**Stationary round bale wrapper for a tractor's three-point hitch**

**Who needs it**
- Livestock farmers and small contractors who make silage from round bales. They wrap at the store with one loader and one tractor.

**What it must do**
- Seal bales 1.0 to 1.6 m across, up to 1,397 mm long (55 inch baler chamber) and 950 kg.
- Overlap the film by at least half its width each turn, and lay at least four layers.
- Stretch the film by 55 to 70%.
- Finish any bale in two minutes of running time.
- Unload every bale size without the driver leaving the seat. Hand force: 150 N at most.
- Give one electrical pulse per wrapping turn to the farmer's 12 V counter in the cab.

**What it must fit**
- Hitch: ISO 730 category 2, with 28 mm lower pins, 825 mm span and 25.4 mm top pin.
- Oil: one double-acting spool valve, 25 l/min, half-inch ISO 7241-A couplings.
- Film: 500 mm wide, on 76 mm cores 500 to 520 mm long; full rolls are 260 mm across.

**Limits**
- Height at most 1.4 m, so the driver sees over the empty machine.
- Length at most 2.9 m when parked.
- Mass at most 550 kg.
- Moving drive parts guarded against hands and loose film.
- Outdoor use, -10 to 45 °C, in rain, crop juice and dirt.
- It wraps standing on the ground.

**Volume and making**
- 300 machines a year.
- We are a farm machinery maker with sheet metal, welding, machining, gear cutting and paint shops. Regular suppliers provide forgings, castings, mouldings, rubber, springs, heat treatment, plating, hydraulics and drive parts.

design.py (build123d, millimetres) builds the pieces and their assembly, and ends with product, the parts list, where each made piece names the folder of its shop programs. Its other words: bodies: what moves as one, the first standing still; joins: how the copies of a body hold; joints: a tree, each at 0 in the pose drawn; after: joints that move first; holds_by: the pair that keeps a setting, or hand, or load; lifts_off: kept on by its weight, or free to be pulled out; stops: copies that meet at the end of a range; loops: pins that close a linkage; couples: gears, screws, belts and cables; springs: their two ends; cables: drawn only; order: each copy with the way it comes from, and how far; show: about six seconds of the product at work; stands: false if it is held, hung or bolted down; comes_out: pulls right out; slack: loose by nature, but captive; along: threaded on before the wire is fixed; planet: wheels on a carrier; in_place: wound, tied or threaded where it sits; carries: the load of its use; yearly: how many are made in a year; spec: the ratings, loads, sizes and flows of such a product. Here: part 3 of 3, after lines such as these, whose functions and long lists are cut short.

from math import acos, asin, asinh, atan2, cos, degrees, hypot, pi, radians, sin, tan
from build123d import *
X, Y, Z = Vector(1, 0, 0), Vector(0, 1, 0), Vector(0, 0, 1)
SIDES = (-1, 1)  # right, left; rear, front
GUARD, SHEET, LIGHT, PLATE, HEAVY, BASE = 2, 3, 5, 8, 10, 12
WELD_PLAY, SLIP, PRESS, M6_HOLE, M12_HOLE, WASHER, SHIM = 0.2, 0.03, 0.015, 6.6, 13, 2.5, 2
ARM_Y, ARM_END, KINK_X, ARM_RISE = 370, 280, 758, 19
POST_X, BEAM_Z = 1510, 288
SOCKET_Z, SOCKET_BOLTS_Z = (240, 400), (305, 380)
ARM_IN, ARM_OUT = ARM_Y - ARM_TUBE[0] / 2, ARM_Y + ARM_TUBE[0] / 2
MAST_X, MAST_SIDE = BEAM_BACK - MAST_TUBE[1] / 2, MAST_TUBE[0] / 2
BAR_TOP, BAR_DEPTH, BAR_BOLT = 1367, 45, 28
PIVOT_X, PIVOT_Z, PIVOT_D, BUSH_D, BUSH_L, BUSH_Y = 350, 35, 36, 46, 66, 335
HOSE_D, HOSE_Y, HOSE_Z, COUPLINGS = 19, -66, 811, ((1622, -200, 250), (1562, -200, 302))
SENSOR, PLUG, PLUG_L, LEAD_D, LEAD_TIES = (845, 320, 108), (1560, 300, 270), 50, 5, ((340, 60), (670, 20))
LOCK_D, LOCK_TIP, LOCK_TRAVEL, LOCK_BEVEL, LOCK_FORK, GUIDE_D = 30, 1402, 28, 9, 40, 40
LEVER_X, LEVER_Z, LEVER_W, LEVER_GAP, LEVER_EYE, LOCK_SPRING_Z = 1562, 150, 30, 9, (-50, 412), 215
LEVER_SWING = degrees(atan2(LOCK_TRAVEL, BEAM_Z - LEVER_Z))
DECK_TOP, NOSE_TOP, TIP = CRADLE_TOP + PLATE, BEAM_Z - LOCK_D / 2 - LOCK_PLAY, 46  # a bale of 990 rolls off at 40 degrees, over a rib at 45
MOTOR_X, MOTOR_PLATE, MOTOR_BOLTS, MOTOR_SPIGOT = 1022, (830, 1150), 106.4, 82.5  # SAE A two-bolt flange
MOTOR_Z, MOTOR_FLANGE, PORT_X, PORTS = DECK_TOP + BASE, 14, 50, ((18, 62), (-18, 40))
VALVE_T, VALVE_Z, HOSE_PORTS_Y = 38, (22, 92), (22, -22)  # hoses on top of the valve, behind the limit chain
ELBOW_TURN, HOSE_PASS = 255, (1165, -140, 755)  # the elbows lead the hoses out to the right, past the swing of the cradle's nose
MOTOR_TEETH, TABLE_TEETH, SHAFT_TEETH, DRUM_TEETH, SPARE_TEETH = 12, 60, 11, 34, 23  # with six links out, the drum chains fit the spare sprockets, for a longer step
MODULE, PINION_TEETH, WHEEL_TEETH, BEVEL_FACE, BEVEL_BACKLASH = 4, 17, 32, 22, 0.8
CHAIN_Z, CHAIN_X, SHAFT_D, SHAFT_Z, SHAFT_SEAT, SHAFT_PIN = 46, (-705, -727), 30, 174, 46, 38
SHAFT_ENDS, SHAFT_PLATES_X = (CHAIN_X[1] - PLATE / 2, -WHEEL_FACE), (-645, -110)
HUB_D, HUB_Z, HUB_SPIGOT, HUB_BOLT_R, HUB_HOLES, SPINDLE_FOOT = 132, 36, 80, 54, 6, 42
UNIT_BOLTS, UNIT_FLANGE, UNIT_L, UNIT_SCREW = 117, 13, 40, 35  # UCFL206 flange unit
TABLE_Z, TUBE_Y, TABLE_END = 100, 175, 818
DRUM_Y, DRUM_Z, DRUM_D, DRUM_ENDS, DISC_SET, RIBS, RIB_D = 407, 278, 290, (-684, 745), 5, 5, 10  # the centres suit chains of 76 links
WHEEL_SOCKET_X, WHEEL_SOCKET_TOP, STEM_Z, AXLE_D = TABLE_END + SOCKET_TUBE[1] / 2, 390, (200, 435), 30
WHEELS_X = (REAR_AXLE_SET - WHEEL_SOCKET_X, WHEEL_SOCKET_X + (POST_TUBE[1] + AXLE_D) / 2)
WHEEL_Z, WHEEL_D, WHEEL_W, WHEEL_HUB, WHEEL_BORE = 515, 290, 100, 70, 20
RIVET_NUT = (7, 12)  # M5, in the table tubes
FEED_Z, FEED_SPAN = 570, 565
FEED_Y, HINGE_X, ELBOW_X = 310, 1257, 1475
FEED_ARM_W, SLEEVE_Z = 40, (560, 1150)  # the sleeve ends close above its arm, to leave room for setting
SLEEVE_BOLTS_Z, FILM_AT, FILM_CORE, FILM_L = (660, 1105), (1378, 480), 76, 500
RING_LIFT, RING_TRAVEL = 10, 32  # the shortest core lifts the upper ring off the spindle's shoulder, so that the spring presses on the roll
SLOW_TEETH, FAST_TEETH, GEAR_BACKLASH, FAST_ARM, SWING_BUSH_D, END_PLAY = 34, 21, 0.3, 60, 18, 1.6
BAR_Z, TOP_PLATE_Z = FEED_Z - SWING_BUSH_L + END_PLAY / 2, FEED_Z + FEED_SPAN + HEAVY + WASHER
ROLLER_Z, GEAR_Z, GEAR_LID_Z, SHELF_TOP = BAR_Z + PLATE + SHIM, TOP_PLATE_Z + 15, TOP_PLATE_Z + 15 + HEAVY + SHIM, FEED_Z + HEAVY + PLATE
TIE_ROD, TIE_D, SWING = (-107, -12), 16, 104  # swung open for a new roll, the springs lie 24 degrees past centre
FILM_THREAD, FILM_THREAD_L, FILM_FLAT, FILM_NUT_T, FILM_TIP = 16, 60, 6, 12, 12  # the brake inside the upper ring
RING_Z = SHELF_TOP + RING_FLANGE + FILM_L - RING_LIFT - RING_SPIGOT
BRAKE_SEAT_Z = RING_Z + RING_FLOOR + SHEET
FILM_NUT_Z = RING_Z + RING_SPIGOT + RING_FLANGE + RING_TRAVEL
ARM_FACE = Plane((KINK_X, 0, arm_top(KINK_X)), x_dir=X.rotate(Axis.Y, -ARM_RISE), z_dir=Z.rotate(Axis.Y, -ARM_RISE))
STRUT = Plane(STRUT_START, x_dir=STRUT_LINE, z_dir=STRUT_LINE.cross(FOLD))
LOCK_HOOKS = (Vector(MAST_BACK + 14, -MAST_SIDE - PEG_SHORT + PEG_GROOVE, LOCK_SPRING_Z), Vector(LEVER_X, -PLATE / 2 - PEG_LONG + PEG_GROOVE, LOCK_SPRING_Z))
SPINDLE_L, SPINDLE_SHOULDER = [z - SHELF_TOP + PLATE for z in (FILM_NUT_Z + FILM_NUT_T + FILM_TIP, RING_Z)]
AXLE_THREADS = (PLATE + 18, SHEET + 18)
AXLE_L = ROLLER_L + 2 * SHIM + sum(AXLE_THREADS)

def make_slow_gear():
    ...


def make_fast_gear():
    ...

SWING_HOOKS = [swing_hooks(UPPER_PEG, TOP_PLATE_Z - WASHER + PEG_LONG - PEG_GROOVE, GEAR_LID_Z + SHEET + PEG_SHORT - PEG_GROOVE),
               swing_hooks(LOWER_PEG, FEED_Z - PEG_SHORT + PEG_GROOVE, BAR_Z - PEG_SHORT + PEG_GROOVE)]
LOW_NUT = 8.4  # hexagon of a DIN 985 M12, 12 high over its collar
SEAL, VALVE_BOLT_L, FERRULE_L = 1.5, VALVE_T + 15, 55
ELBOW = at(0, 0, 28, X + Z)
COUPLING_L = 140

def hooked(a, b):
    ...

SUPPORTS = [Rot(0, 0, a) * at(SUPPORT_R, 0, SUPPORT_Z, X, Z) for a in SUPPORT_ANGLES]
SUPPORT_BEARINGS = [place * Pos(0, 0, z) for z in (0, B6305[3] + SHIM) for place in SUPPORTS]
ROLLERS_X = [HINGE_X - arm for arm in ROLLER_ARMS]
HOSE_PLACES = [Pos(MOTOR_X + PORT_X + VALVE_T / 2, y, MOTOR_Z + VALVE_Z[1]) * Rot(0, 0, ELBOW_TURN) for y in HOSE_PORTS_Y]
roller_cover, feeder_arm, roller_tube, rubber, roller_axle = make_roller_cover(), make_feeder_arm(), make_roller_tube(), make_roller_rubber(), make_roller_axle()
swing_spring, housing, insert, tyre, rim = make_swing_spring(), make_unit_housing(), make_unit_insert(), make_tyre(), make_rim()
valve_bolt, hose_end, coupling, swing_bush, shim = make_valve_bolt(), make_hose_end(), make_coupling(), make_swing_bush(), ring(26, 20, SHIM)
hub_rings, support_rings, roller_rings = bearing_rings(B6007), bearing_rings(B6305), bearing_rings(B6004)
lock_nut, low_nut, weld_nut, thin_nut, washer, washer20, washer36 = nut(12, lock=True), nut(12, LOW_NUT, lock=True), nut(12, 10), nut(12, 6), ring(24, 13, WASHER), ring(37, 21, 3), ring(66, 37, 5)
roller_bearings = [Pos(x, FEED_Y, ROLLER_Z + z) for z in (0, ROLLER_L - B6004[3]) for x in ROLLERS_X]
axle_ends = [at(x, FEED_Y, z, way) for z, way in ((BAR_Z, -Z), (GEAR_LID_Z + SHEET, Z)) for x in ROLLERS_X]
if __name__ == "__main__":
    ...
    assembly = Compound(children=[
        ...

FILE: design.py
        *[Pos(x, FEED_Y, ROLLER_Z) * rubber for x in ROLLERS_X],  # Roller rubber
        *[Pos(x, FEED_Y, BAR_Z + PLATE - AXLE_THREADS[0]) * roller_axle for x in ROLLERS_X],  # Roller axle
        *[place * roller_rings[0] for place in roller_bearings],  # Roller bearing inner
        *[place * roller_rings[1] for place in roller_bearings],  # Roller bearing outer
        *[Pos(x, FEED_Y, z - SHIM) * shim for z in (ROLLER_Z, GEAR_LID_Z) for x in ROLLERS_X],  # Roller shim
        Pos(ROLLERS_X[0], FEED_Y, GEAR_Z) * make_slow_gear(),  # Slow gear-1
        Pos(ROLLERS_X[1], FEED_Y, GEAR_Z) * make_fast_gear(),  # Fast gear-1
        *[place * lock_nut for place in axle_ends],  # Axle nut
        *[hooked(*hooks) * swing_spring for hooks in SWING_HOOKS],  # Swing spring
    ])


# ---- Product ----

def c(name, *numbers):
    """Copies by name: c("Arm", 2) is the first two, c("Arm", 3, 4) the third to the fourth."""
    low, high = (1, 1, *numbers)[-2:]
    return [f"{name}-{k}" for k in range(low, high + 1)]


def ones(*names):
    return [f"{name}-1" for name in names]


def join(how, a, b):
    """Each copy of a with its counterpart in b; the shorter list repeats."""
    return [[a[k % len(a)], b[k % len(b)], how] for k in range(max(len(a), len(b)))]


def put(way, travel, *steps):
    return [{"put": [step] if isinstance(step, str) else step, "from": way, "travel": travel} for step in steps]

def put_sides(travel, *pairs, inward=False):
    return [step for pair in pairs for s, name in zip(SIDES, pair) for step in put(Y * (-s if inward else s), travel, name)]


def group(name, *steps):
    return [{"group": name, "steps": [step for run in steps for step in run]}]


def first(name):
    return [{"put": [name]}]


def moved(name, *path):
    return [{"put": [name], "path": path}]


def hinge(name, on, place, axis, **more):
    return {"name": name, "type": "hinge", "on": on, "moves": name, "at": place, "axis": axis, **more}


def made(material, finish, *names, **more):
    return {name: {"folder": name.lower().replace(" ", "_"), "material": material, "finish": finish, **more} for name in names}


def bought(what, *names, **more):
    return {name: {"bought": what, "finish": "zinc flake steel", **more} for name in names}


def thread(male, d, pitch, start, end):
    return {"male": male, "d": d, "pitch": pitch, "from": start, "to": end}


S235, S355, PAINT, ZINC = "mild steel S235", "structural steel S355", "light grey paint", "zinc steel"
STEEL = {"material": "steel"}
CHAIN = {"material": "steel", "finish": "blackened steel"}
TURN_RATIO = TABLE_TEETH / MOTOR_TEETH
FEEDER_RANGE = [SOCKET_Z[1] - SLEEVE_Z[0], BAR_TOP - BAR_DEPTH - SLEEVE_Z[1]]
FILM_NUT_RANGE = [180 * travel for travel in (-RING_TRAVEL, FILM_TIP + FILM_NUT_T)]
DRUM_UNITS = [[f"Bearing {part}-{k}" for part in ("housing", "insert")] for k in range(1, 7)]
STEMS = ones("Rear stem", "Wheel stem")


def drum_parts(k):
    return [f"{name}-{k}" for name in ("Drum shell", "Drum shaft", "Drum sprocket", "Spare sprocket")] + c("Drum disc", 4)[k - 1::2] + c("Drum rib", 2 * RIBS)[k - 1::2]


def drum_steps(k):
    ribs = [step for n, name in enumerate(c("Drum rib", 2 * RIBS)[k - 1::2]) for step in put(Z.rotate(Axis.X, 360 * n / RIBS), 30, name)]
    inner, outer = [f"Drum sprocket-{k}", f"Spare sprocket-{k}"][::3 - 2 * k]
    return group(f"drum {k}", first(f"Drum shaft-{k}"), put(-X, 100, outer), put(X, 1550, inner, f"Drum disc-{k}", f"Drum shell-{k}"), put(X, 100, f"Drum disc-{k + 2}"), ribs,
                 put(-X, 100, DRUM_UNITS[k - 1]), put(X, 100, DRUM_UNITS[k + 1]), put(Z, 20, [f"Insert screw-{k}", f"Insert screw-{k + 2}"]))


def roller_steps(k, gear):
    rings = [[f"Roller bearing {part}-{n}" for part in ("inner", "outer")] for n in (k, k + 2)]
    return group(f"roller {k}", first(f"Roller tube-{k}"), put(Z, 620, f"Roller rubber-{k}", gear), put(-Z, 30, rings[0]), put(Z, 680, f"Roller axle-{k}", rings[1]))


def support_steps(k):
    way = SUPPORTS[k - 1].z_axis.direction
    rings = [[f"Support bearing {part}-{n}" for part in ("inner", "outer")] for n in (k, k + 4)]
    return put(way, 70, rings[0], f"Support shim-{k}", rings[1], f"Support nut-{k}")


def release_line():
    """Two metres of cord from the lever's eye to the driver's seat, hanked up while the machine is parked."""
    eye = Vector(LEVER_X + LEVER_EYE[0], 0, LEVER_Z + LEVER_EYE[1])
    loop = ((65, 0, Y), (110, -100, -Z), (65, -200, -Y), (20, -100, Z))
    return {"d": 6, "finish": "white plastic", "through": [["lever", eye - Y * PLATE, Y], *[["lever", eye + (10 + 8 * k, y, z), way] for k in range(4) for y, z, way in loop]]}


def hose(k):
    """Half-inch hose from the relief valve, over the mast, to its ISO 7241-A coupling."""
    start, end = HOSE_PLACES[k] * Pos(0, 0, SEAL) * ELBOW * Pos(0, 0, FERRULE_L), Vector(COUPLINGS[k]) + Z * COUPLING_L
    inner = k * (HOSE_D + 2)
    return {"d": HOSE_D, "finish": "black rubber", "through": [
        ["cradle", start.position, start.z_axis.direction], ["frame", Vector(HOSE_PASS) + (inner, -inner, -inner), (0.75, 0.1, 0.65)], ["frame", (MAST_X, HOSE_Y, HOSE_Z + HOSE_D + 2 - inner), X],
        ["frame", (1560 - inner, -125, 650), (0.35, -0.35, -0.9)], [f"coupling {k + 1}", end, -Z]]}


product = {
    "name": "Round bale wrapper",
    "yearly": 300,
    "pieces": {
        **made(S355, PAINT, "Front beam", "Post socket", "Arm", "Arm end", "Fishplate", "Pivot bush", "Mast", "Mast foot", "Top lug", "Strut", "Hitch pin",
               "Cradle rear", "Cradle side", "Nose tube", "Nose post", "Nose cap", "Cross tube", "Spindle", "Deck", "Motor plate", "Motor base", "Jack lug",
               "Spider", "Table tube", "Tube flat", "Spider flat", "Stub axle", "Drum plate", "Shaft plate", "Wheel socket", "Post key", "Rear stem", "Wheel stem", "Wheel axle",
               "Drum shaft", "Drum sprocket", "Spare sprocket", "Post", "Sleeve", "Feeder arm", "Shelf", "Swing bar",
               "Guide bar", "Lever lug", "Lever", "Lock guide", "Guide bridge",
               "Brace right", "Brace left", "Deck rib", "Drum disc", "Stop pin", "Gear lid", "Gusset"),
        **made(S235, PAINT, "Arm cap", "Mast cap", "Hose hook", "Sensor bracket", "Crossbar", "Long peg", "Short peg",
               "Skid", "Lid", "Hub cover", "Rear member", "Front member", "Member web", "Drum shell", "Drum rib", "Centre guard", "Roller cover",
               "Chain guard", "Chain lid", "Chain cover", "Cover wall", "Chain pan", "Chain floor", "Magnet tab", "Tie rod", "Swing plate", "Gear skirt", "Gear end"),
        **made("steel C45", ZINC, "Pivot pin", "Lock pin", "Swing bush", "Drive shaft", "Motor sprocket", "Table sprocket", "Shaft sprocket", "Slow gear", "Fast gear"),
        **made("steel C45", ZINC, "Roller axle", threads=[thread(True, 12, 1.75, (0, 0, z), (0, 0, z + length - 3)) for z, length in zip((0, AXLE_L - AXLE_THREADS[1] + 3), AXLE_THREADS)]),
        **made(S355, ZINC, "End washer", "Brake washer", "Hub", "Thrust washer", "Roller tube"),
        **made(S355, ZINC, "Film nut", threads=[thread(False, FILM_THREAD, 2, (0, 0, 0), (0, 0, FILM_NUT_T))]),
        **made(S355, PAINT, "Film spindle", threads=[thread(True, FILM_THREAD, 2, (0, 0, SPINDLE_L - FILM_THREAD_L), (0, 0, SPINDLE_L))]),
        **made("alloy steel 42CrMo4", "blackened steel", "Pinion", "Bevel wheel"),
        **made("spring steel", ZINC, "Lock spring", "Swing spring", "Brake spring"),
        **made("PA6", "black plastic", "Chain guide", "Lower ring", "Upper ring"),
        **made("rubber EPDM", "black rubber", "Roller rubber"),
        **bought("serrated flange bolt M6 x 12, DIN 6921", "Lid screw", "Cover screw", **STEEL, threads=[thread(True, 6, 1, (0, 0, 0), (0, 0, -12))]),
        **bought("serrated flange bolt M8 x 25, DIN 6921", "End bolt", **STEEL, threads=[thread(True, 8, 1.25, (0, 0, 0), (0, 0, -25))]),
        **bought("serrated flange bolt M5 x 16, DIN 6921", "Guard screw", **STEEL, threads=[thread(True, 5, 0.8, (0, 0, 0), (0, 0, -16))]),
        **bought("serrated flange bolt M5 x 10, DIN 6921", "Foot screw", **STEEL, threads=[thread(True, 5, 0.8, (0, 0, 0), (0, 0, -10))]),
        **bought("blind rivet nut M5, flush head", "Rivet nut", **STEEL, threads=[thread(False, 5, 0.8, (0, 0, 5), (0, 0, RIVET_NUT[1]))]),  # its bulge isn't drawn
        **bought("TAPPING 4.8x13", "Top screw"),
        **bought("ISO4017 M6x20", "Magnet screw"),
        **bought("ISO4017 M12x25", "Clamp bolt"),
        **bought("ISO4017 M12x25 10.9", "Hub bolt"),  # with thread lock, tightened to 120 Nm
        **bought("ISO4017 M12x35", "Chain bolt"),
        **bought("ISO4017 M12x40", "Base bolt", "Bearing bolt", "Drum bolt"),  # the drum bolts end short of a chain on the spare sprocket
        **bought("ISO4017 M12x45", "Motor bolt", "Hinge bolt", "Jack screw"),  # backed right off, the jack screw's head stays outside the magnet's path
        **bought("ISO4017 M12x60", "Post bolt"),
        **bought("ISO4017 M12x70", "Crossbar bolt"),
        **bought("ISO4014 M12x50, plain shank", "Lever bolt", **STEEL, threads=[thread(True, 12, 1.75, (0, 0, -20), (0, 0, -50))]),
        **bought("ISO7040 M12", "Crossbar nut", "Chain nut", "Lever nut", "Hinge nut", "Base nut", "Motor nut", "Axle nut"),
        **bought("low lock nut M12, DIN 985", "Bearing nut", **STEEL, threads=[thread(False, 12, 1.75, (0, 0, 0), (0, 0, LOW_NUT))]),
        **bought("ISO7040 M20", "Pinion nut", "Support nut"),
        **bought("ISO4035 M12", "Clamp nut", "Jack nut"),
        **bought("ISO4035 M12x1", "Sensor nut"),
        **bought("DIN 929 weld nut M12", "Weld nut", material=S235, finish=PAINT, threads=[thread(False, 12, 1.75, (0, 0, 0), (0, 0, 10))]),
        **bought("ISO7089 M12", "Base washer", "Hinge washer", "Chain washer", "Bearing washer", "Slot washer"),
        **bought("ISO7089 M20", "Pinion washer", "Wheel washer"),
        **bought("washer 37 x 66 x 5, DIN 125", "Pivot washer", **STEEL),
        **bought("shim 25 x 35 x 2, DIN 988", "Support shim", "Hub shim", **STEEL),
        **bought("shim 20 x 26 x 2, DIN 988", "Roller shim", **STEEL),
        **bought("ISO10642 M6x25", "Guide screw"),
        **bought("ISO7040 M6", "Guide nut", "Magnet nut"),
        **bought("ISO4026 M6x6", "Insert screw"),  # each unit comes with two; one is drawn
        **bought("spring pin 10 x 60, ISO 8752", "Cross pin", material="spring steel"),
        **bought("split pin 6.3 x 56, ISO 1234", "Split pin", **STEEL, set=True),
        **bought("split pin 4 x 32, ISO 1234", "Wheel pin", **STEEL, set=True),
        **bought("spring pin 5 x 36, ISO 8752", "Shear pin", material="spring steel", finish="blackened steel"),
        **bought("parallel key 8 x 7 x 32, DIN 6885", "Motor key", material="steel C45", finish="steel"),
        **bought("parallel key 8 x 7 x 20, DIN 6885", "Pinion key", material="steel C45", finish="steel"),
        **bought("ball bearing 6007 2RS", "Hub bearing inner", "Hub bearing outer", material="bearing steel 100Cr6", finish="steel"),
        **bought("ball bearing 6305 2RS", "Support bearing inner", "Support bearing outer", material="bearing steel 100Cr6", finish="steel"),
        **bought("ball bearing 6004 2RS", "Roller bearing inner", "Roller bearing outer", material="bearing steel 100Cr6", finish="steel"),
        **bought("flange bearing unit UCFL206", "Bearing housing", material="cast iron", finish="dark grey paint"),
        **bought("flange bearing unit UCFL206", "Bearing insert", material="bearing steel 100Cr6", finish="steel", threads=[thread(False, 6, 1, (0, 15, UNIT_SCREW), (0, 21, UNIT_SCREW))]),
        **bought("roller chain 10B-1, 166 links", "Table chain", **CHAIN, grams=2500),
        **bought("roller chain 10B-1, 76 links", "Drum chain", **CHAIN, grams=1150),
        **bought("long-link chain 8 x 52, DIN 763, 17 links", "Limit chain", **STEEL),
        **bought("wheel 290 x 100, bore 20", "Tyre", material="rubber", finish="black rubber", grams=1500),
        **bought("wheel 290 x 100, bore 20", "Rim", material="steel", finish=PAINT, grams=900),
        **bought("orbital hydraulic motor 250 cm3, 170 Nm at 50 bar", "Motor", material="cast iron", finish="dark grey paint", grams=7000,
                 threads=[thread(False, 21, 1.814, (y, -PORT_X, z), (y, 16 - PORT_X, z)) for y, z in PORTS]),  # G1/2 ports
        **bought("orbital hydraulic motor 250 cm3, 170 Nm at 50 bar", "Motor shaft", material="steel", finish="steel", threads=[thread(False, 8, 1.25, (0, 0, 0), (0, 0, 22))]),
        **bought("cross-line relief valve 50 bar, flanged, with face O-rings", "Relief valve", **STEEL,
                 threads=[thread(False, 21, 1.814, (VALVE_T / 2, y, VALVE_Z[1]), (VALVE_T / 2, y, VALVE_Z[1] - 15)) for y in HOSE_PORTS_Y]),
        **bought("hollow bolt G1/2", "Valve bolt", **STEEL, threads=[thread(True, 21, 1.814, (0, 0, -VALVE_T), (0, 0, -VALVE_BOLT_L))]),
        **bought("copper sealing washer 21 x 27", "Copper washer", material="copper", finish="copper"),
        **bought("hose end, 45 degree swivel elbow, G1/2 male", "Hose end", **STEEL, threads=[thread(True, 21, 1.814, (0, 0, 0), (0, 0, -14))]),
        **bought("quick coupling ISO 7241-A 1/2 inch", "Quick coupling", **STEEL),
        **bought("reed sensor M12x1 for the turn counter", "Sensor", material="brass", finish="nickel", threads=[thread(True, 12, 1, (0, 0, 0), (0, 0, -45))]),
        **bought("two-pole plug 12 V, to the counter in the cab", "Plug", material="PA6", finish="black plastic"),
        **bought("pot magnet 22 x 6", "Magnet", **STEEL),
        **bought("cable tie 4.8 x 370, UV stabilised", "Cable tie", material="PA6", finish="black plastic"),
    },
    "bodies": {
        "frame": ones("Front beam"),
        "lever": ones("Lever", "Long peg"),
        "lock": ones("Lock pin", "Cross pin"),
        "cradle": ones("Cradle rear", "Skid", "Nose tube", "Nose post", "Nose cap", "Cross tube", "Spindle", "Deck", "Deck rib", "Motor plate", "Jack lug", "Guide bridge", "Lid",
                       "Motor base", "Jack screw", "Jack nut", "Motor", "Relief valve", "Table chain", "Pinion", "Pinion key", "Pinion washer", "Pinion nut", "Hub shim", "Thrust washer")
        + c("Pivot bush", 3, 4) + [n for name in ("Guide screw", "Guide nut", "Lid screw", "Cover screw", "Base bolt", "Base washer", "Base nut", "Copper washer") for n in c(name, 4)]
        + [n for name in ("Cradle side", "Chain guide", "Hub cover", "Motor bolt", "Motor nut", "Valve bolt", "Hose end", "Hub bearing inner") for n in c(name, 2)],
        "motor": ones("Motor shaft", "Motor sprocket", "Motor key", "End washer", "End bolt"),
        "table": ones("Spider", "Hub", "Table sprocket", "Rear member", "Front member", "Centre guard", "Chain guard", "Chain lid", "Chain cover", "Cover wall", "Chain floor", "Post key", "Magnet tab", "Magnet", "Magnet screw", "Magnet nut")
        + [n for name in ("Hub bearing outer", "Table tube", "Tube flat", "Member web", "Shaft plate", "Drum chain", "Chain pan", "Roller cover", "Wheel socket") for n in c(name, 2)]
        + [n for name in ("Stub axle", "Spider flat", "Support shim", "Support nut", "Drum plate", "Foot screw") for n in c(name, 4)]
        + c("Hub bolt", 2 * HUB_HOLES) + c("Support bearing inner", 8) + c("Bearing housing", 6) + c("Bearing bolt", 4) + c("Drum bolt", 8) + c("Slot washer", 8) + c("Bearing washer", 12) + c("Bearing nut", 12) + c("Guard screw", 8) + c("Rivet nut", 8) + c("Top screw", 3),
        **{f"support {k}": [f"Support bearing outer-{k}"] for k in range(1, 9)},
        **{f"wheel post {k}": [STEMS[k - 1]] + [f"Wheel {name}-{k}" for name in ("axle", "washer", "pin")] for k in (1, 2)},
        **{f"coupling {k}": [f"Quick coupling-{k}"] for k in (1, 2)},
        "plug": ones("Plug"),
        "drive shaft": ones("Drive shaft", "Bevel wheel", "Shaft sprocket") + c("Shear pin", 2) + c("Bearing insert", 5, 6) + c("Insert screw", 5, 6),
        **{f"drum {k}": drum_parts(k) + c("Bearing insert", 4)[k - 1::2] + c("Insert screw", 4)[k - 1::2] for k in (1, 2)},
        **{f"side wheel {k}": [f"Tyre-{k}", f"Rim-{k}"] for k in (1, 2)},
        "feeder": ones("Sleeve", "Shelf", "Film spindle", "Stop pin") + ["Long peg-2", "Short peg-2"] + c("Weld nut", 5, 6) + c("Clamp nut", 5, 6)
        + [n for name in ("Clamp bolt", "Feeder arm", "Swing bush", "Hinge washer", "Hinge bolt", "Hinge nut") for n in c(name, 2)],
        "lower ring": ones("Lower ring"),
        "brake": ones("Brake washer", "Brake spring"),
        "upper ring": ones("Upper ring"),
        "film nut": ones("Film nut"),
        "swing": ones("Swing bar", "Tie rod", "Swing plate", "Gear skirt", "Gear end", "Gear lid") + c("Short peg", 3, 4) + c("Roller axle", 2) + c("Roller bearing inner", 4) + c("Roller shim", 4) + c("Axle nut", 4),
        **{f"roller {k}": [f"Roller tube-{k}", f"Roller rubber-{k}", gear] + c("Roller bearing outer", 4)[k - 1::2] for k, gear in ((1, "Slow gear-1"), (2, "Fast gear-1"))},
    },
    "joins": [  # welds are MIG, fillets but for the butts at the arms' kinks
        *join("weld", c("Post socket", 2), c("Front beam")), *join("weld", c("Hitch pin", 2) + c("Arm", 2) + c("Weld nut", 4), c("Post socket", 2)),
        *join("weld", c("Arm", 2) + c("Arm cap", 2) + c("Pivot bush", 2) + c("Fishplate", 4), c("Arm end", 2)), *join("weld", c("Fishplate", 4) + c("Strut", 2), c("Arm", 2)),
        *join("weld", ones("Front beam", "Mast cap", "Mast foot", "Brace right", "Brace left", "Gusset", "Hose hook", "Lock guide", "Short peg") + c("Top lug", 2) + c("Lever lug", 2), c("Mast")),
        *join("weld", c("Arm", 2) + c("Strut", 2) + c("Fishplate", 3, 4) + c("Gusset") * 2, ones("Brace right", "Brace left")),
        *join("weld", c("Guide bar", 2) + c("Lock guide"), c("Front beam")), ["Sensor bracket-1", "Fishplate-4", "weld"], ["Long peg-1", "Lever-1", "weld"],
        *[[name, side, "weld"] for name in ones("Cradle rear", "Nose tube", "Cross tube", "Deck", "Deck rib", "Motor plate", "Guide bridge") for side in c("Cradle side", 2)],
        *join("weld", c("Pivot bush", 3, 4), c("Cradle side", 2)), ["Deck rib-1", "Deck-1", "weld"], *join("tie", c("Cable tie", 2), ["Arm-2"]),
        *join("weld", ones("Skid", "Deck", "Nose post", "Nose cap", "Spindle", "Jack lug"), ones("Cradle rear", "Cradle rear", "Nose tube", "Nose post", "Cross tube", "Motor plate")),
        *join("weld", c("Tube flat", 2) + c("Spider flat", 4), c("Table tube", 2)), *join("weld", c("Spider flat", 4), c("Spider")),
        *join("weld", c("Table tube", 2) + c("Stub axle", 4), c("Spider")), *join("weld", ones("Chain lid", "Cover wall"), c("Chain cover")), ["Magnet tab-1", "Table tube-2", "weld"],
        *join("weld", c("Chain pan", 2), c("Rear member")), *join("weld", c("Chain pan", 2) + c("Chain floor") * 2, c("Table tube", 2)), ["Post key-1", "Wheel socket-1", "weld"],
        *[[name, table_tube, "weld"] for name in ones("Rear member", "Front member") + c("Shaft plate", 2) for table_tube in c("Table tube", 2)],
        *join("weld", c("Drum plate", 2) + c("Wheel socket"), c("Rear member")), *join("weld", c("Drum plate", 3, 4) + c("Wheel socket", 2, 2), c("Front member")),
        *join("weld", c("Member web", 2), ones("Rear member", "Front member")), *join("weld", c("Wheel axle", 2), STEMS),
        *join("weld", c("Drum disc", 4) + c("Drum rib", 2 * RIBS), c("Drum shell", 2)),
        *join("weld", c("Drum disc", 4) + c("Drum sprocket", 2) + c("Spare sprocket", 2), c("Drum shaft", 2)),
        *join("weld", c("Feeder arm", 2) + c("Shelf") + c("Weld nut", 5, 6), c("Sleeve")), *join("weld", ones("Shelf", "Stop pin") + c("Short peg", 2, 2), c("Feeder arm")),

        *join("weld", ["Film spindle-1", "Long peg-2", "Tie rod-1", "Tie rod-1", "Short peg-4", "Short peg-3", "Gear skirt-1", "Gear end-1"],
              ["Shelf-1", "Feeder arm-2", "Swing bar-1", "Swing plate-1", "Swing bar-1", "Gear lid-1", "Gear lid-1", "Gear lid-1"]),
        *join("press", c("Hub bearing outer", 2), c("Hub")), *join("press", c("Roller bearing outer", 4), c("Roller tube", 2)), ["Cross pin-1", "Lock pin-1", "press"],
        *join("glue", c("Roller rubber", 2) + ones("Slow gear", "Fast gear"), c("Roller tube", 2)),  # the gears with retaining compound, against a shoulder
        *join("press", c("Shear pin", 2), ones("Shaft sprocket", "Bevel wheel")), *join("crimp", c("Rivet nut", 8), c("Table tube", 2)),
    ],

    "joints": [
        hinge("lever", "frame", (LEVER_X, 0, LEVER_Z), Y, range=[0, LEVER_SWING]),
        {"name": "lock", "type": "slide", "on": "frame", "moves": "lock", "at": (LEVER_X, 0, BEAM_Z), "axis": X, "range": [0, LOCK_TRAVEL]},
        hinge("cradle", "frame", (PIVOT_X, 0, PIVOT_Z), -Y, range=[0, TIP], holds_by="load", after={"lever": LEVER_SWING, "motor": 90 * TURN_RATIO}),  # unlocked, the bale tips it and the ground levels it
        hinge("motor", "cradle", (MOTOR_X, 0, CHAIN_Z), Z),
        hinge("table", "cradle", (0, 0, TABLE_Z), Z),
        *[hinge(f"support {k + 1}", "table", place.position, place.z_axis.direction) for k, place in enumerate(SUPPORT_BEARINGS)],
        hinge("drive shaft", "table", (SHAFT_PLATES_X[1], 0, SHAFT_Z), X),
        *[hinge(f"drum {k + 1}", "table", (0, s * DRUM_Y, DRUM_Z), X) for k, s in enumerate(SIDES)],  # their bearings are set in slots, to tension the chains
        *[{"name": f"wheel post {k + 1}", "type": "slide", "on": "table", "moves": f"wheel post {k + 1}", "at": (e * WHEEL_SOCKET_X, 0, WHEEL_SOCKET_TOP), "axis": Z,
           "range": [0, WHEEL_SOCKET_TOP - STEM_Z[0]], "lifts_off": True, "comes_out": True} for k, e in enumerate(SIDES)],  # put back turned, the front one suits a shorter bale
        *[{"name": f"coupling {k + 1}", "type": "ball", "on": "frame", "moves": f"coupling {k + 1}", "at": Vector(place) + Z * COUPLING_L, "axis": Z, "slack": True} for k, place in enumerate(COUPLINGS)],
        {"name": "plug", "type": "ball", "on": "frame", "moves": "plug", "at": Vector(PLUG) + Z * PLUG_L, "axis": Z, "slack": True},
        *[hinge(f"side wheel {k + 1}", f"wheel post {k + 1}", (x, 0, WHEEL_Z), Z) for k, x in enumerate(WHEELS_X)],
        {"name": "feeder", "type": "slide", "on": "frame", "moves": "feeder", "at": (POST_X, ARM_Y, SLEEVE_BOLTS_Z[0]), "axis": Z, "range": FEEDER_RANGE,
         "holds_by": ["Clamp bolt-1", "Post-2"], "after": {"swing": SWING}},
        hinge("lower ring", "feeder", (*FILM_AT, SHELF_TOP), Z, lifts_off=True),
        {"name": "brake", "type": "slide", "on": "feeder", "moves": "brake", "at": (*FILM_AT, BRAKE_SEAT_Z), "axis": Z, "range": [0, RING_TRAVEL]},
        hinge("upper ring", "brake", (*FILM_AT, RING_Z), Z),
        {"name": "film nut", "type": "screw", "on": "feeder", "moves": "film nut", "at": (*FILM_AT, FILM_NUT_Z), "axis": Z, "pitch": 2, "range": FILM_NUT_RANGE,
         "comes_out": True, "holds_by": ["Brake spring-1", "Film nut-1"]},
        hinge("swing", "feeder", (HINGE_X, FEED_Y, FEED_Z), -Z, range=[0, SWING]),
        *[hinge(f"roller {k + 1}", "swing", (x, FEED_Y, ROLLER_Z), Z) for k, x in enumerate(ROLLERS_X)],
    ],
    "stops": [
        {"joint": "lock", "at": 0, "between": ["Cross pin-1", "Guide bar-1"]}, {"joint": "lock", "at": LOCK_TRAVEL, "between": ["Cross pin-1", "Guide bar-1"]},
        {"joint": "cradle", "at": 0, "between": ["Nose tube-1", "Mast foot-1"]},
        {"joint": "cradle", "at": TIP, "between": ["Cradle side-1", "Limit chain-1"]},
        {"joint": "feeder", "at": FEEDER_RANGE[0], "between": ["Sleeve-1", "Post socket-2"]}, {"joint": "feeder", "at": FEEDER_RANGE[1], "between": ["Sleeve-1", "Crossbar-1"]},
        {"joint": "brake", "at": 0, "between": ["Upper ring-1", "Film spindle-1"]}, {"joint": "brake", "at": RING_TRAVEL, "between": ["Upper ring-1", "Film nut-1"]},
        {"joint": "film nut", "at": FILM_NUT_RANGE[0], "between": ["Film nut-1", "Upper ring-1"]},
        {"joint": "swing", "at": 0, "between": ["Swing bar-1", "Stop pin-1"]}, {"joint": "swing", "at": SWING, "between": ["Swing bar-1", "Stop pin-1"]},
    ],
    "loops": [{"between": ["lever", "lock"], "type": "slot", "at": (LEVER_X, 0, BEAM_Z), "axis": Y, "along": Z}],
    "couples": [
        {"follows": "table", "drive": "motor", "ratio": 1 / TURN_RATIO, "between": ["Table sprocket-1", "Motor sprocket-1"], "belt": "Table chain-1"},
        {"follows": "drive shaft", "drive": "table", "ratio": PINION_TEETH / WHEEL_TEETH, "between": ["Bevel wheel-1", "Pinion-1"], "planet": True},
        *[{"follows": f"drum {k}", "drive": "drive shaft", "ratio": SHAFT_TEETH / DRUM_TEETH, "between": [f"Drum sprocket-{k}", "Shaft sprocket-1"], "belt": f"Drum chain-{k}"} for k in (1, 2)],
        {"follows": "roller 1", "drive": "roller 2", "ratio": -FAST_TEETH / SLOW_TEETH, "between": ["Slow gear-1", "Fast gear-1"]},
    ],
    "springs": [
        {"copy": "Lock spring-1", "from": ["frame", LOCK_HOOKS[0]], "to": ["lever", LOCK_HOOKS[1]]},
        *[{"copy": f"Swing spring-{k + 1}", "from": ["feeder", a], "to": ["swing", b]} for k, (a, b) in enumerate(SWING_HOOKS)],
        {"copy": "Brake spring-1", "from": ["brake", (*FILM_AT, BRAKE_SEAT_Z)], "to": ["film nut", (*FILM_AT, FILM_NUT_Z)]},
    ],
    "cables": [hose(0), hose(1), release_line(), {"d": LEAD_D, "finish": "black rubber", "through": [  # the sensor's two-core lead
        ["frame", Vector(SENSOR) + X * 20, X], ["frame", (960, 300, 80), X], *[["frame", ARM_FACE.from_local_coords((x, ARM_IN - 4, -drop)), ARM_FACE.x_dir] for x, drop in LEAD_TIES],
        ["frame", (POST_X, 315, 365), X], ["plug", Vector(PLUG) + Z * PLUG_L, -Z]]}],
    "order": [
        *first("Front beam-1"), *put_sides(100, c("Post socket", 2), c("Hitch pin", 2)), *put(X, 30, c("Weld nut", 4)),
        *put(-X, 150, "Mast-1", c("Arm", 2), c("Arm end", 2), c("Arm cap", 2), "Lock guide-1"), *put(-Z, 20, "Mast foot-1"), *put(Z, 20, "Mast cap-1"),
        *put_sides(80, c("Fishplate", 2), c("Pivot bush", 2)), *put_sides(30, c("Fishplate", 3, 4), inward=True), *put(-Y, 30, ["Hose hook-1", "Short peg-1"]),
        *put(X, 50, c("Top lug", 2), c("Guide bar", 2), "Lever lug-1", "Lever lug-2"), *put(Z - X, 200, "Brace right-1", "Brace left-1", "Gusset-1"),
        *put(Z - Y, 60, "Strut-1"), *put(Z + Y, 60, "Strut-2"), *put(-Y, 30, "Sensor bracket-1"),
        *group("cradle", first("Cradle rear-1"), put(X, 60, c("Cradle side", 2), "Nose tube-1"), put(-X, 30, "Skid-1"), put_sides(80, c("Pivot bush", 3, 4)),
               put(Z, 150, "Cross tube-1", "Deck rib-1", "Guide bridge-1", "Nose post-1", "Nose cap-1"), put(Z, 170, "Spindle-1", "Deck-1", "Motor plate-1", "Jack lug-1"),
               put(Z, 80, c("Chain guide", 2), c("Guide screw", 4), "Lid-1", c("Lid screw", 4)), put(-Z, 20, c("Guide nut", 4)),
               group("motor", first("Motor base-1"), put(Z, 80, ["Motor-1", "Motor shaft-1"]), put(-Z, 60, c("Motor bolt", 2)), put(Z, 25, c("Motor nut", 2)), put(X, 10, "Motor key-1"),
                     put(-Z, 60, "Motor sprocket-1", "End washer-1", "End bolt-1"), put(X, 70, "Relief valve-1", c("Copper washer", 2), c("Valve bolt", 2)),
                     put(Z, 30, c("Copper washer", 3, 4), c("Hose end", 2))),
               put(Z, 80, "@motor"), put(-Z, 60, c("Base bolt", 4)), put(Z, 30, c("Base washer", 4), c("Base nut", 4)), put(-X, 20, "Jack nut-1"), put(-X, 70, "Jack screw-1")),
        *moved("@cradle", (0, 0, 0.5), (-1300, 0, 0)), *put_sides(180, c("Pivot pin", 2)), *put_sides(25, c("Pivot washer", 2), inward=True), *put(-X, 60, c("Split pin", 2)),
        *group("lever", first("Lever-1"), put(-Y, 20, "Long peg-1")), *put(X, 220, "Lock pin-1", "@lever"), *put(-Y, 70, "Cross pin-1", "Lever bolt-1", "Lock spring-1"), *put(Y, 30, "Lever nut-1"),
        {"put": ["Limit chain-1"], "in_place": "threaded"},  # laid over the braces
        *[step for k, s in enumerate(SIDES) for way in [Vector(STRUT.z_dir.X, s * STRUT.z_dir.Y, STRUT.z_dir.Z)] for step in put(-way, 45, f"Chain washer-{k + 1}", f"Chain bolt-{k + 1}") + put(way, 35, f"Chain nut-{k + 1}")],
        *put(-X, 50, "Sensor-1", "Sensor nut-1"), *put(X, 20, "Sensor nut-2"), {"put": c("Cable tie", 2), "in_place": "tied"},
        *group("table", first("Spider-1"), put(Z, 80, c("Stub axle", 4), c("Table tube", 2), c("Shaft plate", 2), ones("Rear member", "Front member"), c("Drum plate", 4)),
               put(Z, 20, c("Tube flat", 2)), put(-Z, 20, c("Spider flat", 4)),
               put(-X, 30, ones("Wheel socket", "Magnet tab"), "Member web-2"), put(X, 30, "Wheel socket-2", "Member web-1"), put(Z, 20, "Post key-1"),
               put_sides(280, c("Chain pan", 2)), put(-Z, 90, "Chain floor-1"), put(-X, 30, "Magnet-1", "Magnet screw-1"), put(X, 20, "Magnet nut-1"),
               group("hub", first("Hub-1"), put(Z, 30, ["Hub bearing inner-2", "Hub bearing outer-2"]), put(-Z, 30, ones("Hub bearing inner", "Hub bearing outer"), "Table sprocket-1", c("Hub bolt", HUB_HOLES))),
               put(-Z, 30, "@hub"), put(Z, 30, c("Hub bolt", HUB_HOLES + 1, 2 * HUB_HOLES)), *[support_steps(k) for k in range(1, 5)]),
        *put(Z, 400, "@table"), {"put": ["Table chain-1"], "in_place": "wound"},
        *[step for k, s in enumerate(SIDES) for step in moved(f"Hub cover-{k + 1}", (0, (HUB_D / 2 + 2) * s, 0), (-1100, 0, 0))], *put(Z, 80, c("Cover screw", 4)),
        *put(Z, 80, "Hub shim-1", "Thrust washer-1"), *put(X, 10, "Pinion key-1"), *put(Z, 80, "Pinion-1", "Pinion washer-1", "Pinion nut-1"),
        *group("drive shaft", first("Drive shaft-1"), put(-X, 120, DRUM_UNITS[4]), put(X, 130, DRUM_UNITS[5]),
               put(-X, 60, "Shaft sprocket-1"), put(X, 60, "Bevel wheel-1"), put(Z, 20, c("Insert screw", 5, 6)), put(Y, 45, c("Shear pin", 2))),
        *moved("@drive shaft", (-12, 0, 0), (0, 0, 200)), *put(Z, 120, c("Bearing washer", 9, 12), c("Bearing nut", 9, 12)), *put(X, 42, c("Bearing bolt", 4)),
        *put(Z, 200, c("Rivet nut", 8), "Centre guard-1", c("Roller cover", 2), c("Guard screw", 8)), *drum_steps(1), *drum_steps(2), *put(Z, 320, "@drum 1", "@drum 2", c("Bearing washer", 8), c("Bearing nut", 8)),
        *put(-X, 50, c("Slot washer", 4), c("Drum bolt", 4)), *put(X, 50, c("Slot washer", 5, 8), c("Drum bolt", 5, 8)), *[{"put": [name], "in_place": "wound"} for name in c("Drum chain", 2)],
        *group("chain lid", first("Chain lid-1"), put(X, 30, "Chain cover-1", "Cover wall-1")), *put(Z, 320, "Chain guard-1", c("Foot screw", 4), "@chain lid", c("Top screw", 3)),
        *[step for k in (1, 2) for step in group(f"side wheel {k}", first(STEMS[k - 1]), put(Z, 120, f"Wheel axle-{k}", [f"Tyre-{k}", f"Rim-{k}"], f"Wheel washer-{k}"),
                                                  moved(f"Wheel pin-{k}", (0, 28, 0), (0, 0, 40))) + put(Z, 250, f"@side wheel {k}")],
        *group("feeder", first("Sleeve-1"), put(-Y, 30, c("Feeder arm", 2)), put(X, 30, c("Weld nut", 5, 6)), put(-X, 30, "Shelf-1"), put(-Z, 30, ["Stop pin-1", "Short peg-2"]), put(Z, 30, "Film spindle-1", "Long peg-2"),
               put(Z, 560, "Lower ring-1", "Upper ring-1", "Brake washer-1", "Brake spring-1", "Film nut-1"),
               group("swing", first("Swing bar-1"), put(Z, 30, "Tie rod-1", "Swing plate-1"), put(-Z, 30, "Short peg-4", "Swing bush-2"), put(Z, 30, "Swing bush-1")), put(-X, 120, "@swing"),
               put(-Z, 50, "Hinge washer-1", "Hinge bolt-1", "Hinge nut-2"), put(Z, 50, "Hinge washer-2", "Hinge bolt-2", "Hinge nut-1"), put(Z, 30, c("Roller shim", 2)),
               roller_steps(1, "Slow gear-1"), roller_steps(2, "Fast gear-1"), group("gear guard", first("Gear lid-1"), put(-Z, 40, "Gear skirt-1", "Gear end-1"), put(Z, 20, "Short peg-3")),
               put(Z, 680, "@roller 2", "@roller 1", c("Roller shim", 3, 4), "@gear guard"), put(-Z, 30, c("Axle nut", 2), "Swing spring-2"), put(Z, 30, c("Axle nut", 3, 4), "Swing spring-1")),
        *put(Z, 80, c("Post", 2)), *put(Z, 860, "@feeder"), *put(Z, 60, "Crossbar-1"), *put(-X, 80, c("Crossbar bolt", 2)), *put(X, 40, c("Crossbar nut", 2), c("Clamp nut", 6), c("Post bolt", 4), c("Clamp bolt", 2), c("Quick coupling", 2), "Plug-1"),
    ],
    "show": [
        {"move": {"swing": 80}, "seconds": 0.7},
        {"move": {"motor": 450 * TURN_RATIO, "roller 2": -2160}, "seconds": 3.5, "steady": True},
        {"move": {"lever": LEVER_SWING}, "seconds": 0.4},
        {"move": {"cradle": TIP}, "seconds": 1.2},  # the linkage lifts the frame by 540, and the skid stays on the ground
        {"move": {"cradle": 0}, "seconds": 1},
        {"move": {"lever": 0}, "seconds": 0.3},
    ],
    "carries": [{"on": c("Drum shell", 2), "newtons": 9350}],  # on the ground and while tipping; it isn't made to travel with a bale
    "spec": {
        "size": [2610, 1110, 1367], "grams": 466000, "volts": 12, "use": "outdoor", "celsius": [-10, 45],
        "work": [{"drive": "lever", "by": "arm", "out": "lock", "travel": 25, "newtons": 200},
                 {"drive": "motor", "by": "motor", "out": "table", "travel": 70, "newtons": 600000, "rated": 170000}],
        "loads": [{"joint": "lever", "newtons": 150}, {"joint": "motor", "newton_metres": 170}],  # the motor at the relief valve's 50 bar, which pulls the table chain with 5.5 kN
    },
    "stands": False,  # it is hitched in use: the linkage lets it down to wrap, and holds it up to tip the bale and to travel
}
